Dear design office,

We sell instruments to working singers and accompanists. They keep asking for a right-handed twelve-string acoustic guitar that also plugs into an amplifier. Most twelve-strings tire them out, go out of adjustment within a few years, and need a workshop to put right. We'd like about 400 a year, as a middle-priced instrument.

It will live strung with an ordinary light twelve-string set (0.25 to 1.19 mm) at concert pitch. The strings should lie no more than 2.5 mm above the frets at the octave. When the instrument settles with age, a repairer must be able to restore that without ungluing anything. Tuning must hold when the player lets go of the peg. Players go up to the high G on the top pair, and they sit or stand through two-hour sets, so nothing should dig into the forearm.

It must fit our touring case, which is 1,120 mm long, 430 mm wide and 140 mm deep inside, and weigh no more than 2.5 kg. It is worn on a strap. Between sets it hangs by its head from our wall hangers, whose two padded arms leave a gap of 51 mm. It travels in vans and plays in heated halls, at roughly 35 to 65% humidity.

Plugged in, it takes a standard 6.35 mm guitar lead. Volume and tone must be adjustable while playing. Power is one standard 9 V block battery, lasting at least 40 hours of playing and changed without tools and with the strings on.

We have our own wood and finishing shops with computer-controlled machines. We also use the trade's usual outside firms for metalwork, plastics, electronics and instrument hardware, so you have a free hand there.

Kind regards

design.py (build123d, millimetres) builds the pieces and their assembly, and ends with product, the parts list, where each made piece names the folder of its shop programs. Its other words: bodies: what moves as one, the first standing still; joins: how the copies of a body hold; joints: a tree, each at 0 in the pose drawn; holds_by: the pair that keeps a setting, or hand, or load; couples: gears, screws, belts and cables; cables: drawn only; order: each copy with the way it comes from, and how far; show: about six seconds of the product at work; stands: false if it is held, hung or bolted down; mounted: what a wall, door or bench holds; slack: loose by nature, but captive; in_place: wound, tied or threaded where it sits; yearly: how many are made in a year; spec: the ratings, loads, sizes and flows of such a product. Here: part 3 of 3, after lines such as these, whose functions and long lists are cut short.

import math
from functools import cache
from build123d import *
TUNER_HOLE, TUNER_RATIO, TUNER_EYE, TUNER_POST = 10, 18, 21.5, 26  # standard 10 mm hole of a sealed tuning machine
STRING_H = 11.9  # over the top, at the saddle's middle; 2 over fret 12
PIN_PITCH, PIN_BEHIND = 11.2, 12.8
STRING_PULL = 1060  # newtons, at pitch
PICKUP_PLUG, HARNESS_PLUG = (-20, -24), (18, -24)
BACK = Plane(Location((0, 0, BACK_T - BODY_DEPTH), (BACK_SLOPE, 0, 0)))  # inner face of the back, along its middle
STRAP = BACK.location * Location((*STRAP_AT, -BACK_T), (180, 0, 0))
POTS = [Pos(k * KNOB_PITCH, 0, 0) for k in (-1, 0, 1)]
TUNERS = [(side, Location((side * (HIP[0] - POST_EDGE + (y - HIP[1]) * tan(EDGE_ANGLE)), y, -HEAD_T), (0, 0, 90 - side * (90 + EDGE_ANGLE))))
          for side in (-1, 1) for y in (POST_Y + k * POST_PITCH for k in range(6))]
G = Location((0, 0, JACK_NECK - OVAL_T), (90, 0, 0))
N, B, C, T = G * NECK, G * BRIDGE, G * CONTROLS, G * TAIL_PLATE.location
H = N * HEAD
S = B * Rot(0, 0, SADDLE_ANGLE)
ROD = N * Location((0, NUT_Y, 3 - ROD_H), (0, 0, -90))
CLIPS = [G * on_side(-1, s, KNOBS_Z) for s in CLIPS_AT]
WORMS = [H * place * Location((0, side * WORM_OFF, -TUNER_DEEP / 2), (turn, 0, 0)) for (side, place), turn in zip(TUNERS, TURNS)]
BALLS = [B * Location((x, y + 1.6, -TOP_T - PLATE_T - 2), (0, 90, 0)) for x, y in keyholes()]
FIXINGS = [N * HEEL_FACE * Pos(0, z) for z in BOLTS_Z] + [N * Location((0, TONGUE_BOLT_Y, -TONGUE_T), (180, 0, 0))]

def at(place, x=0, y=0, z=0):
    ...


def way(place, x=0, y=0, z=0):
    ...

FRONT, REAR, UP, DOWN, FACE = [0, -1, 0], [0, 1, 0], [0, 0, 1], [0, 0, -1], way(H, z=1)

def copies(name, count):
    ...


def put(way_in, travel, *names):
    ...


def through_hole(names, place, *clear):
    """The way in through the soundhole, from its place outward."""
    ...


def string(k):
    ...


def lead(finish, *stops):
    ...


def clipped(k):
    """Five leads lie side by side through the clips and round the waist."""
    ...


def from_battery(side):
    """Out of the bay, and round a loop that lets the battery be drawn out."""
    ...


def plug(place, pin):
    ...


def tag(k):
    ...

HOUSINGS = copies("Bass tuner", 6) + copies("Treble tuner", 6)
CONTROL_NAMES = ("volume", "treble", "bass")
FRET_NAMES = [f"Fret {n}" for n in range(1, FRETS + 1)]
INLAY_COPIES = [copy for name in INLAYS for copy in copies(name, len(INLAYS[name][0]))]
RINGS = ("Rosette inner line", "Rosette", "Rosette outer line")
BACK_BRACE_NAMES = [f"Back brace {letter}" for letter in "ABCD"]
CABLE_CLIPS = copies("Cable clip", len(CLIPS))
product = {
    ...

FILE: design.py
    "joints": [
        # The tuners have no stop: each post winds its string up.
        *[{"name": f"button {k}", "type": "hinge", "on": "guitar", "moves": f"button {k}", "at": at(worm), "axis": way(worm, x=1), "holds_by": [HOUSINGS[k - 1], f"Tuner button-{k}"]} for k, worm in enumerate(WORMS, 1)],
        *[{"name": f"post {k}", "type": "hinge", "on": "guitar", "moves": f"post {k}", "at": at(H * place), "axis": FACE, "holds_by": [HOUSINGS[k - 1], f"Tuner post-{k}"]} for k, (_, place) in enumerate(TUNERS, 1)],
        *[{"name": f"ball {k}", "type": "hinge", "on": "guitar", "moves": f"ball {k}", "at": at(place), "axis": way(place, z=1), "slack": True} for k, place in enumerate(BALLS, 1)],
        {"name": "truss rod", "type": "hinge", "on": "guitar", "moves": "truss rod", "at": at(ROD), "axis": way(ROD, x=1), "range": [-720, 720], "holds_by": ["Truss rod bar-1", "Truss rod screw-1"]},
        *[{"name": name, "type": "hinge", "on": "guitar", "moves": name, "at": at(C * place), "axis": way(C, z=-1), "range": [-150, 150], "holds_by": [f"Potentiometer-{k}", f"Potentiometer shaft-{k}"]}
          for k, (name, place) in enumerate(zip(CONTROL_NAMES, POTS), 1)],
    ],
    "couples": [{"follows": f"post {k}", "drive": f"button {k}", "ratio": side / TUNER_RATIO, "between": [f"Tuner post-{k}", f"Tuner button-{k}"]} for k, (side, _) in enumerate(TUNERS, 1)],
    "cables": [
        *map(string, range(12)),
        lead("red plastic", *from_battery(-1), *clipped(0), plug(HARNESS_PLUG, 0)),
        lead("black plastic", *from_battery(1), (tag(1), 1)),
        lead("black plastic", (tag(2), -1), *clipped(1), plug(HARNESS_PLUG, 1)),
        lead("white plastic", (tag(0), -1), *clipped(2), plug(HARNESS_PLUG, 2)),
        *[lead(finish, (S * Location((-2.5 * PIN_PITCH, 2 * k - 2, -8.5), (0, -90, 0)), 1), (S * Pos(-30, 2 * k - 2, -24), -1), *clipped(-1 - k)[1:], plug(PICKUP_PLUG, k))
          for k, finish in enumerate(("white plastic", "black plastic"))],
    ],
    "order": [
        {"put": ["Bass side-1"]},
        *put([1, 0, 0], 60, "Treble side"),
        *put(FRONT, 120, "Neck block", "Tail block", "Horn block", "Cutaway lining", "Shelf"),
        *put(REAR, 30, "Bass back lining", "Treble back lining"),
        *put(FRONT, 120, copies("Side strip", 4), "Bass top lining", "Treble top lining", "Armrest", "Cutaway bevel"),
        *[{"put": [name], "from": way(place, z=-1), "travel": 20} for name, place in zip(CABLE_CLIPS, CLIPS)],
        {"group": "back", "steps": [{"put": ["Back-1"]}, *put(FRONT, 30, *BACK_BRACE_NAMES)]},
        *put(way(G * BACK.location, z=-1), 40, "@back"),

        {"group": "top", "steps": [{"put": ["Top-1"]}, *put(FRONT, 10, *RINGS, "Bass line", "Treble line"),
                                   *put(REAR, 30, "Bridge plate", copies("V brace", 2), "Cross brace", copies("Tone bar", 4), "Soundhole brace")]},
        *put(FRONT, 40, "@top", "Bass purfling", "Treble purfling", "Bridge", "Tongue shim"),
        *put(UP, 10, "Heel shim"),
        {"group": "neck", "steps": [{"put": ["Neck-1"]}, *put(FACE, 30, "Headstock"), *put(REAR, 30, copies("Heel dowel", 2), "Heel", ["Insert-3"]), *put(DOWN, 20, copies("Insert", 2)),
                                    *put(FRONT, 20, ["Truss rod bar-1", "Truss rod screw-1"], copies("Register pin", 2), "Fingerboard", INLAY_COPIES, [name + "-1" for name in FRET_NAMES]), *put(FACE, 10, "Head veneer", "Head ornament"),
                                    *put(way(H, z=-1), 40, *[[housing, f"Tuner post-{k}", f"Tuner button-{k}", f"Tuner washer-{k}"] for k, housing in enumerate(HOUSINGS, 1)], copies("Tuner screw", 12)),
                                    *put(FACE, 30, copies("Tuner bushing", 12), "Rod cover", copies("Cover screw", 3)), *put(FRONT, 15, "Nut")]},
        *put(FRONT, 110, "@neck"),
        *[through_hole([f"Heel bolt-{k + 1}"], FIXINGS[k], [0, 0, -120]) for k in (0, 1)],
        through_hole(["Tongue bolt-1"], FIXINGS[2], [0, 35, 0]),
        through_hole(["Pickup-1"], S, [0, 35, 0]),
        *put(FRONT, 15, "Saddle", copies("Pickup screw", 3)),
        {"group": "tail unit", "steps": [{"put": ["Tail plate-1"]}, *put(UP, 20, "Jack"), *put(DOWN, 60, "Jack washer", "Jack nut", "End pin", "Battery pad")]},
        *put(DOWN, 65, "@tail unit", copies("Tail screw", 2), "Battery", "Battery lid"),
        # The leads of pickup and tail unit are drawn out of the soundhole and plugged into the preamp before it goes in.
        {"group": "preamp", "steps": [{"put": ["Preamp board-1"]}, *put(way(C, z=1), 15, *[[f"Potentiometer-{k}", f"Potentiometer shaft-{k}"] for k in (1, 2, 3)], copies("Potentiometer washer", 3))]},
        through_hole(["@preamp"], C, way(C, z=-14), [0, 3, -120]),
        *put(way(C, z=1), 15, copies("Potentiometer nut", 3), copies("Knob", 3)),
        *put(way(G * STRAP, z=1), 30, "Strap button", "Strap screw"),
        {"put": copies("Ball end", 12), "in_place": "threaded"},
        *put(FRONT, 30, copies("Bridge pin", 6)),
        *put(way(H, z=-1), 60, "Wall hanger"),  # it is the guitar that is lifted into the hanger
    ],
    "show": [
        {"move": {f"button {k}": -540 for k in range(1, 7)}, "seconds": 2},
        {"move": {f"button {k}": -540 for k in range(7, 13)}, "seconds": 2},
        {"move": {"volume": 140, "treble": 60, "bass": -60}, "seconds": 2},
    ],
    "stands": False,
    "mounted": ["Wall hanger-1"],

    "spec": {"use": "held", "volts": 9, "run_hours": 40, "size": [382, None, 1016], "grams": 2200,
             "loads": [{"on": "Bridge-1", "newtons": STRING_PULL, "way": UP, "at": at(B, z=STRING_H)}]},
}
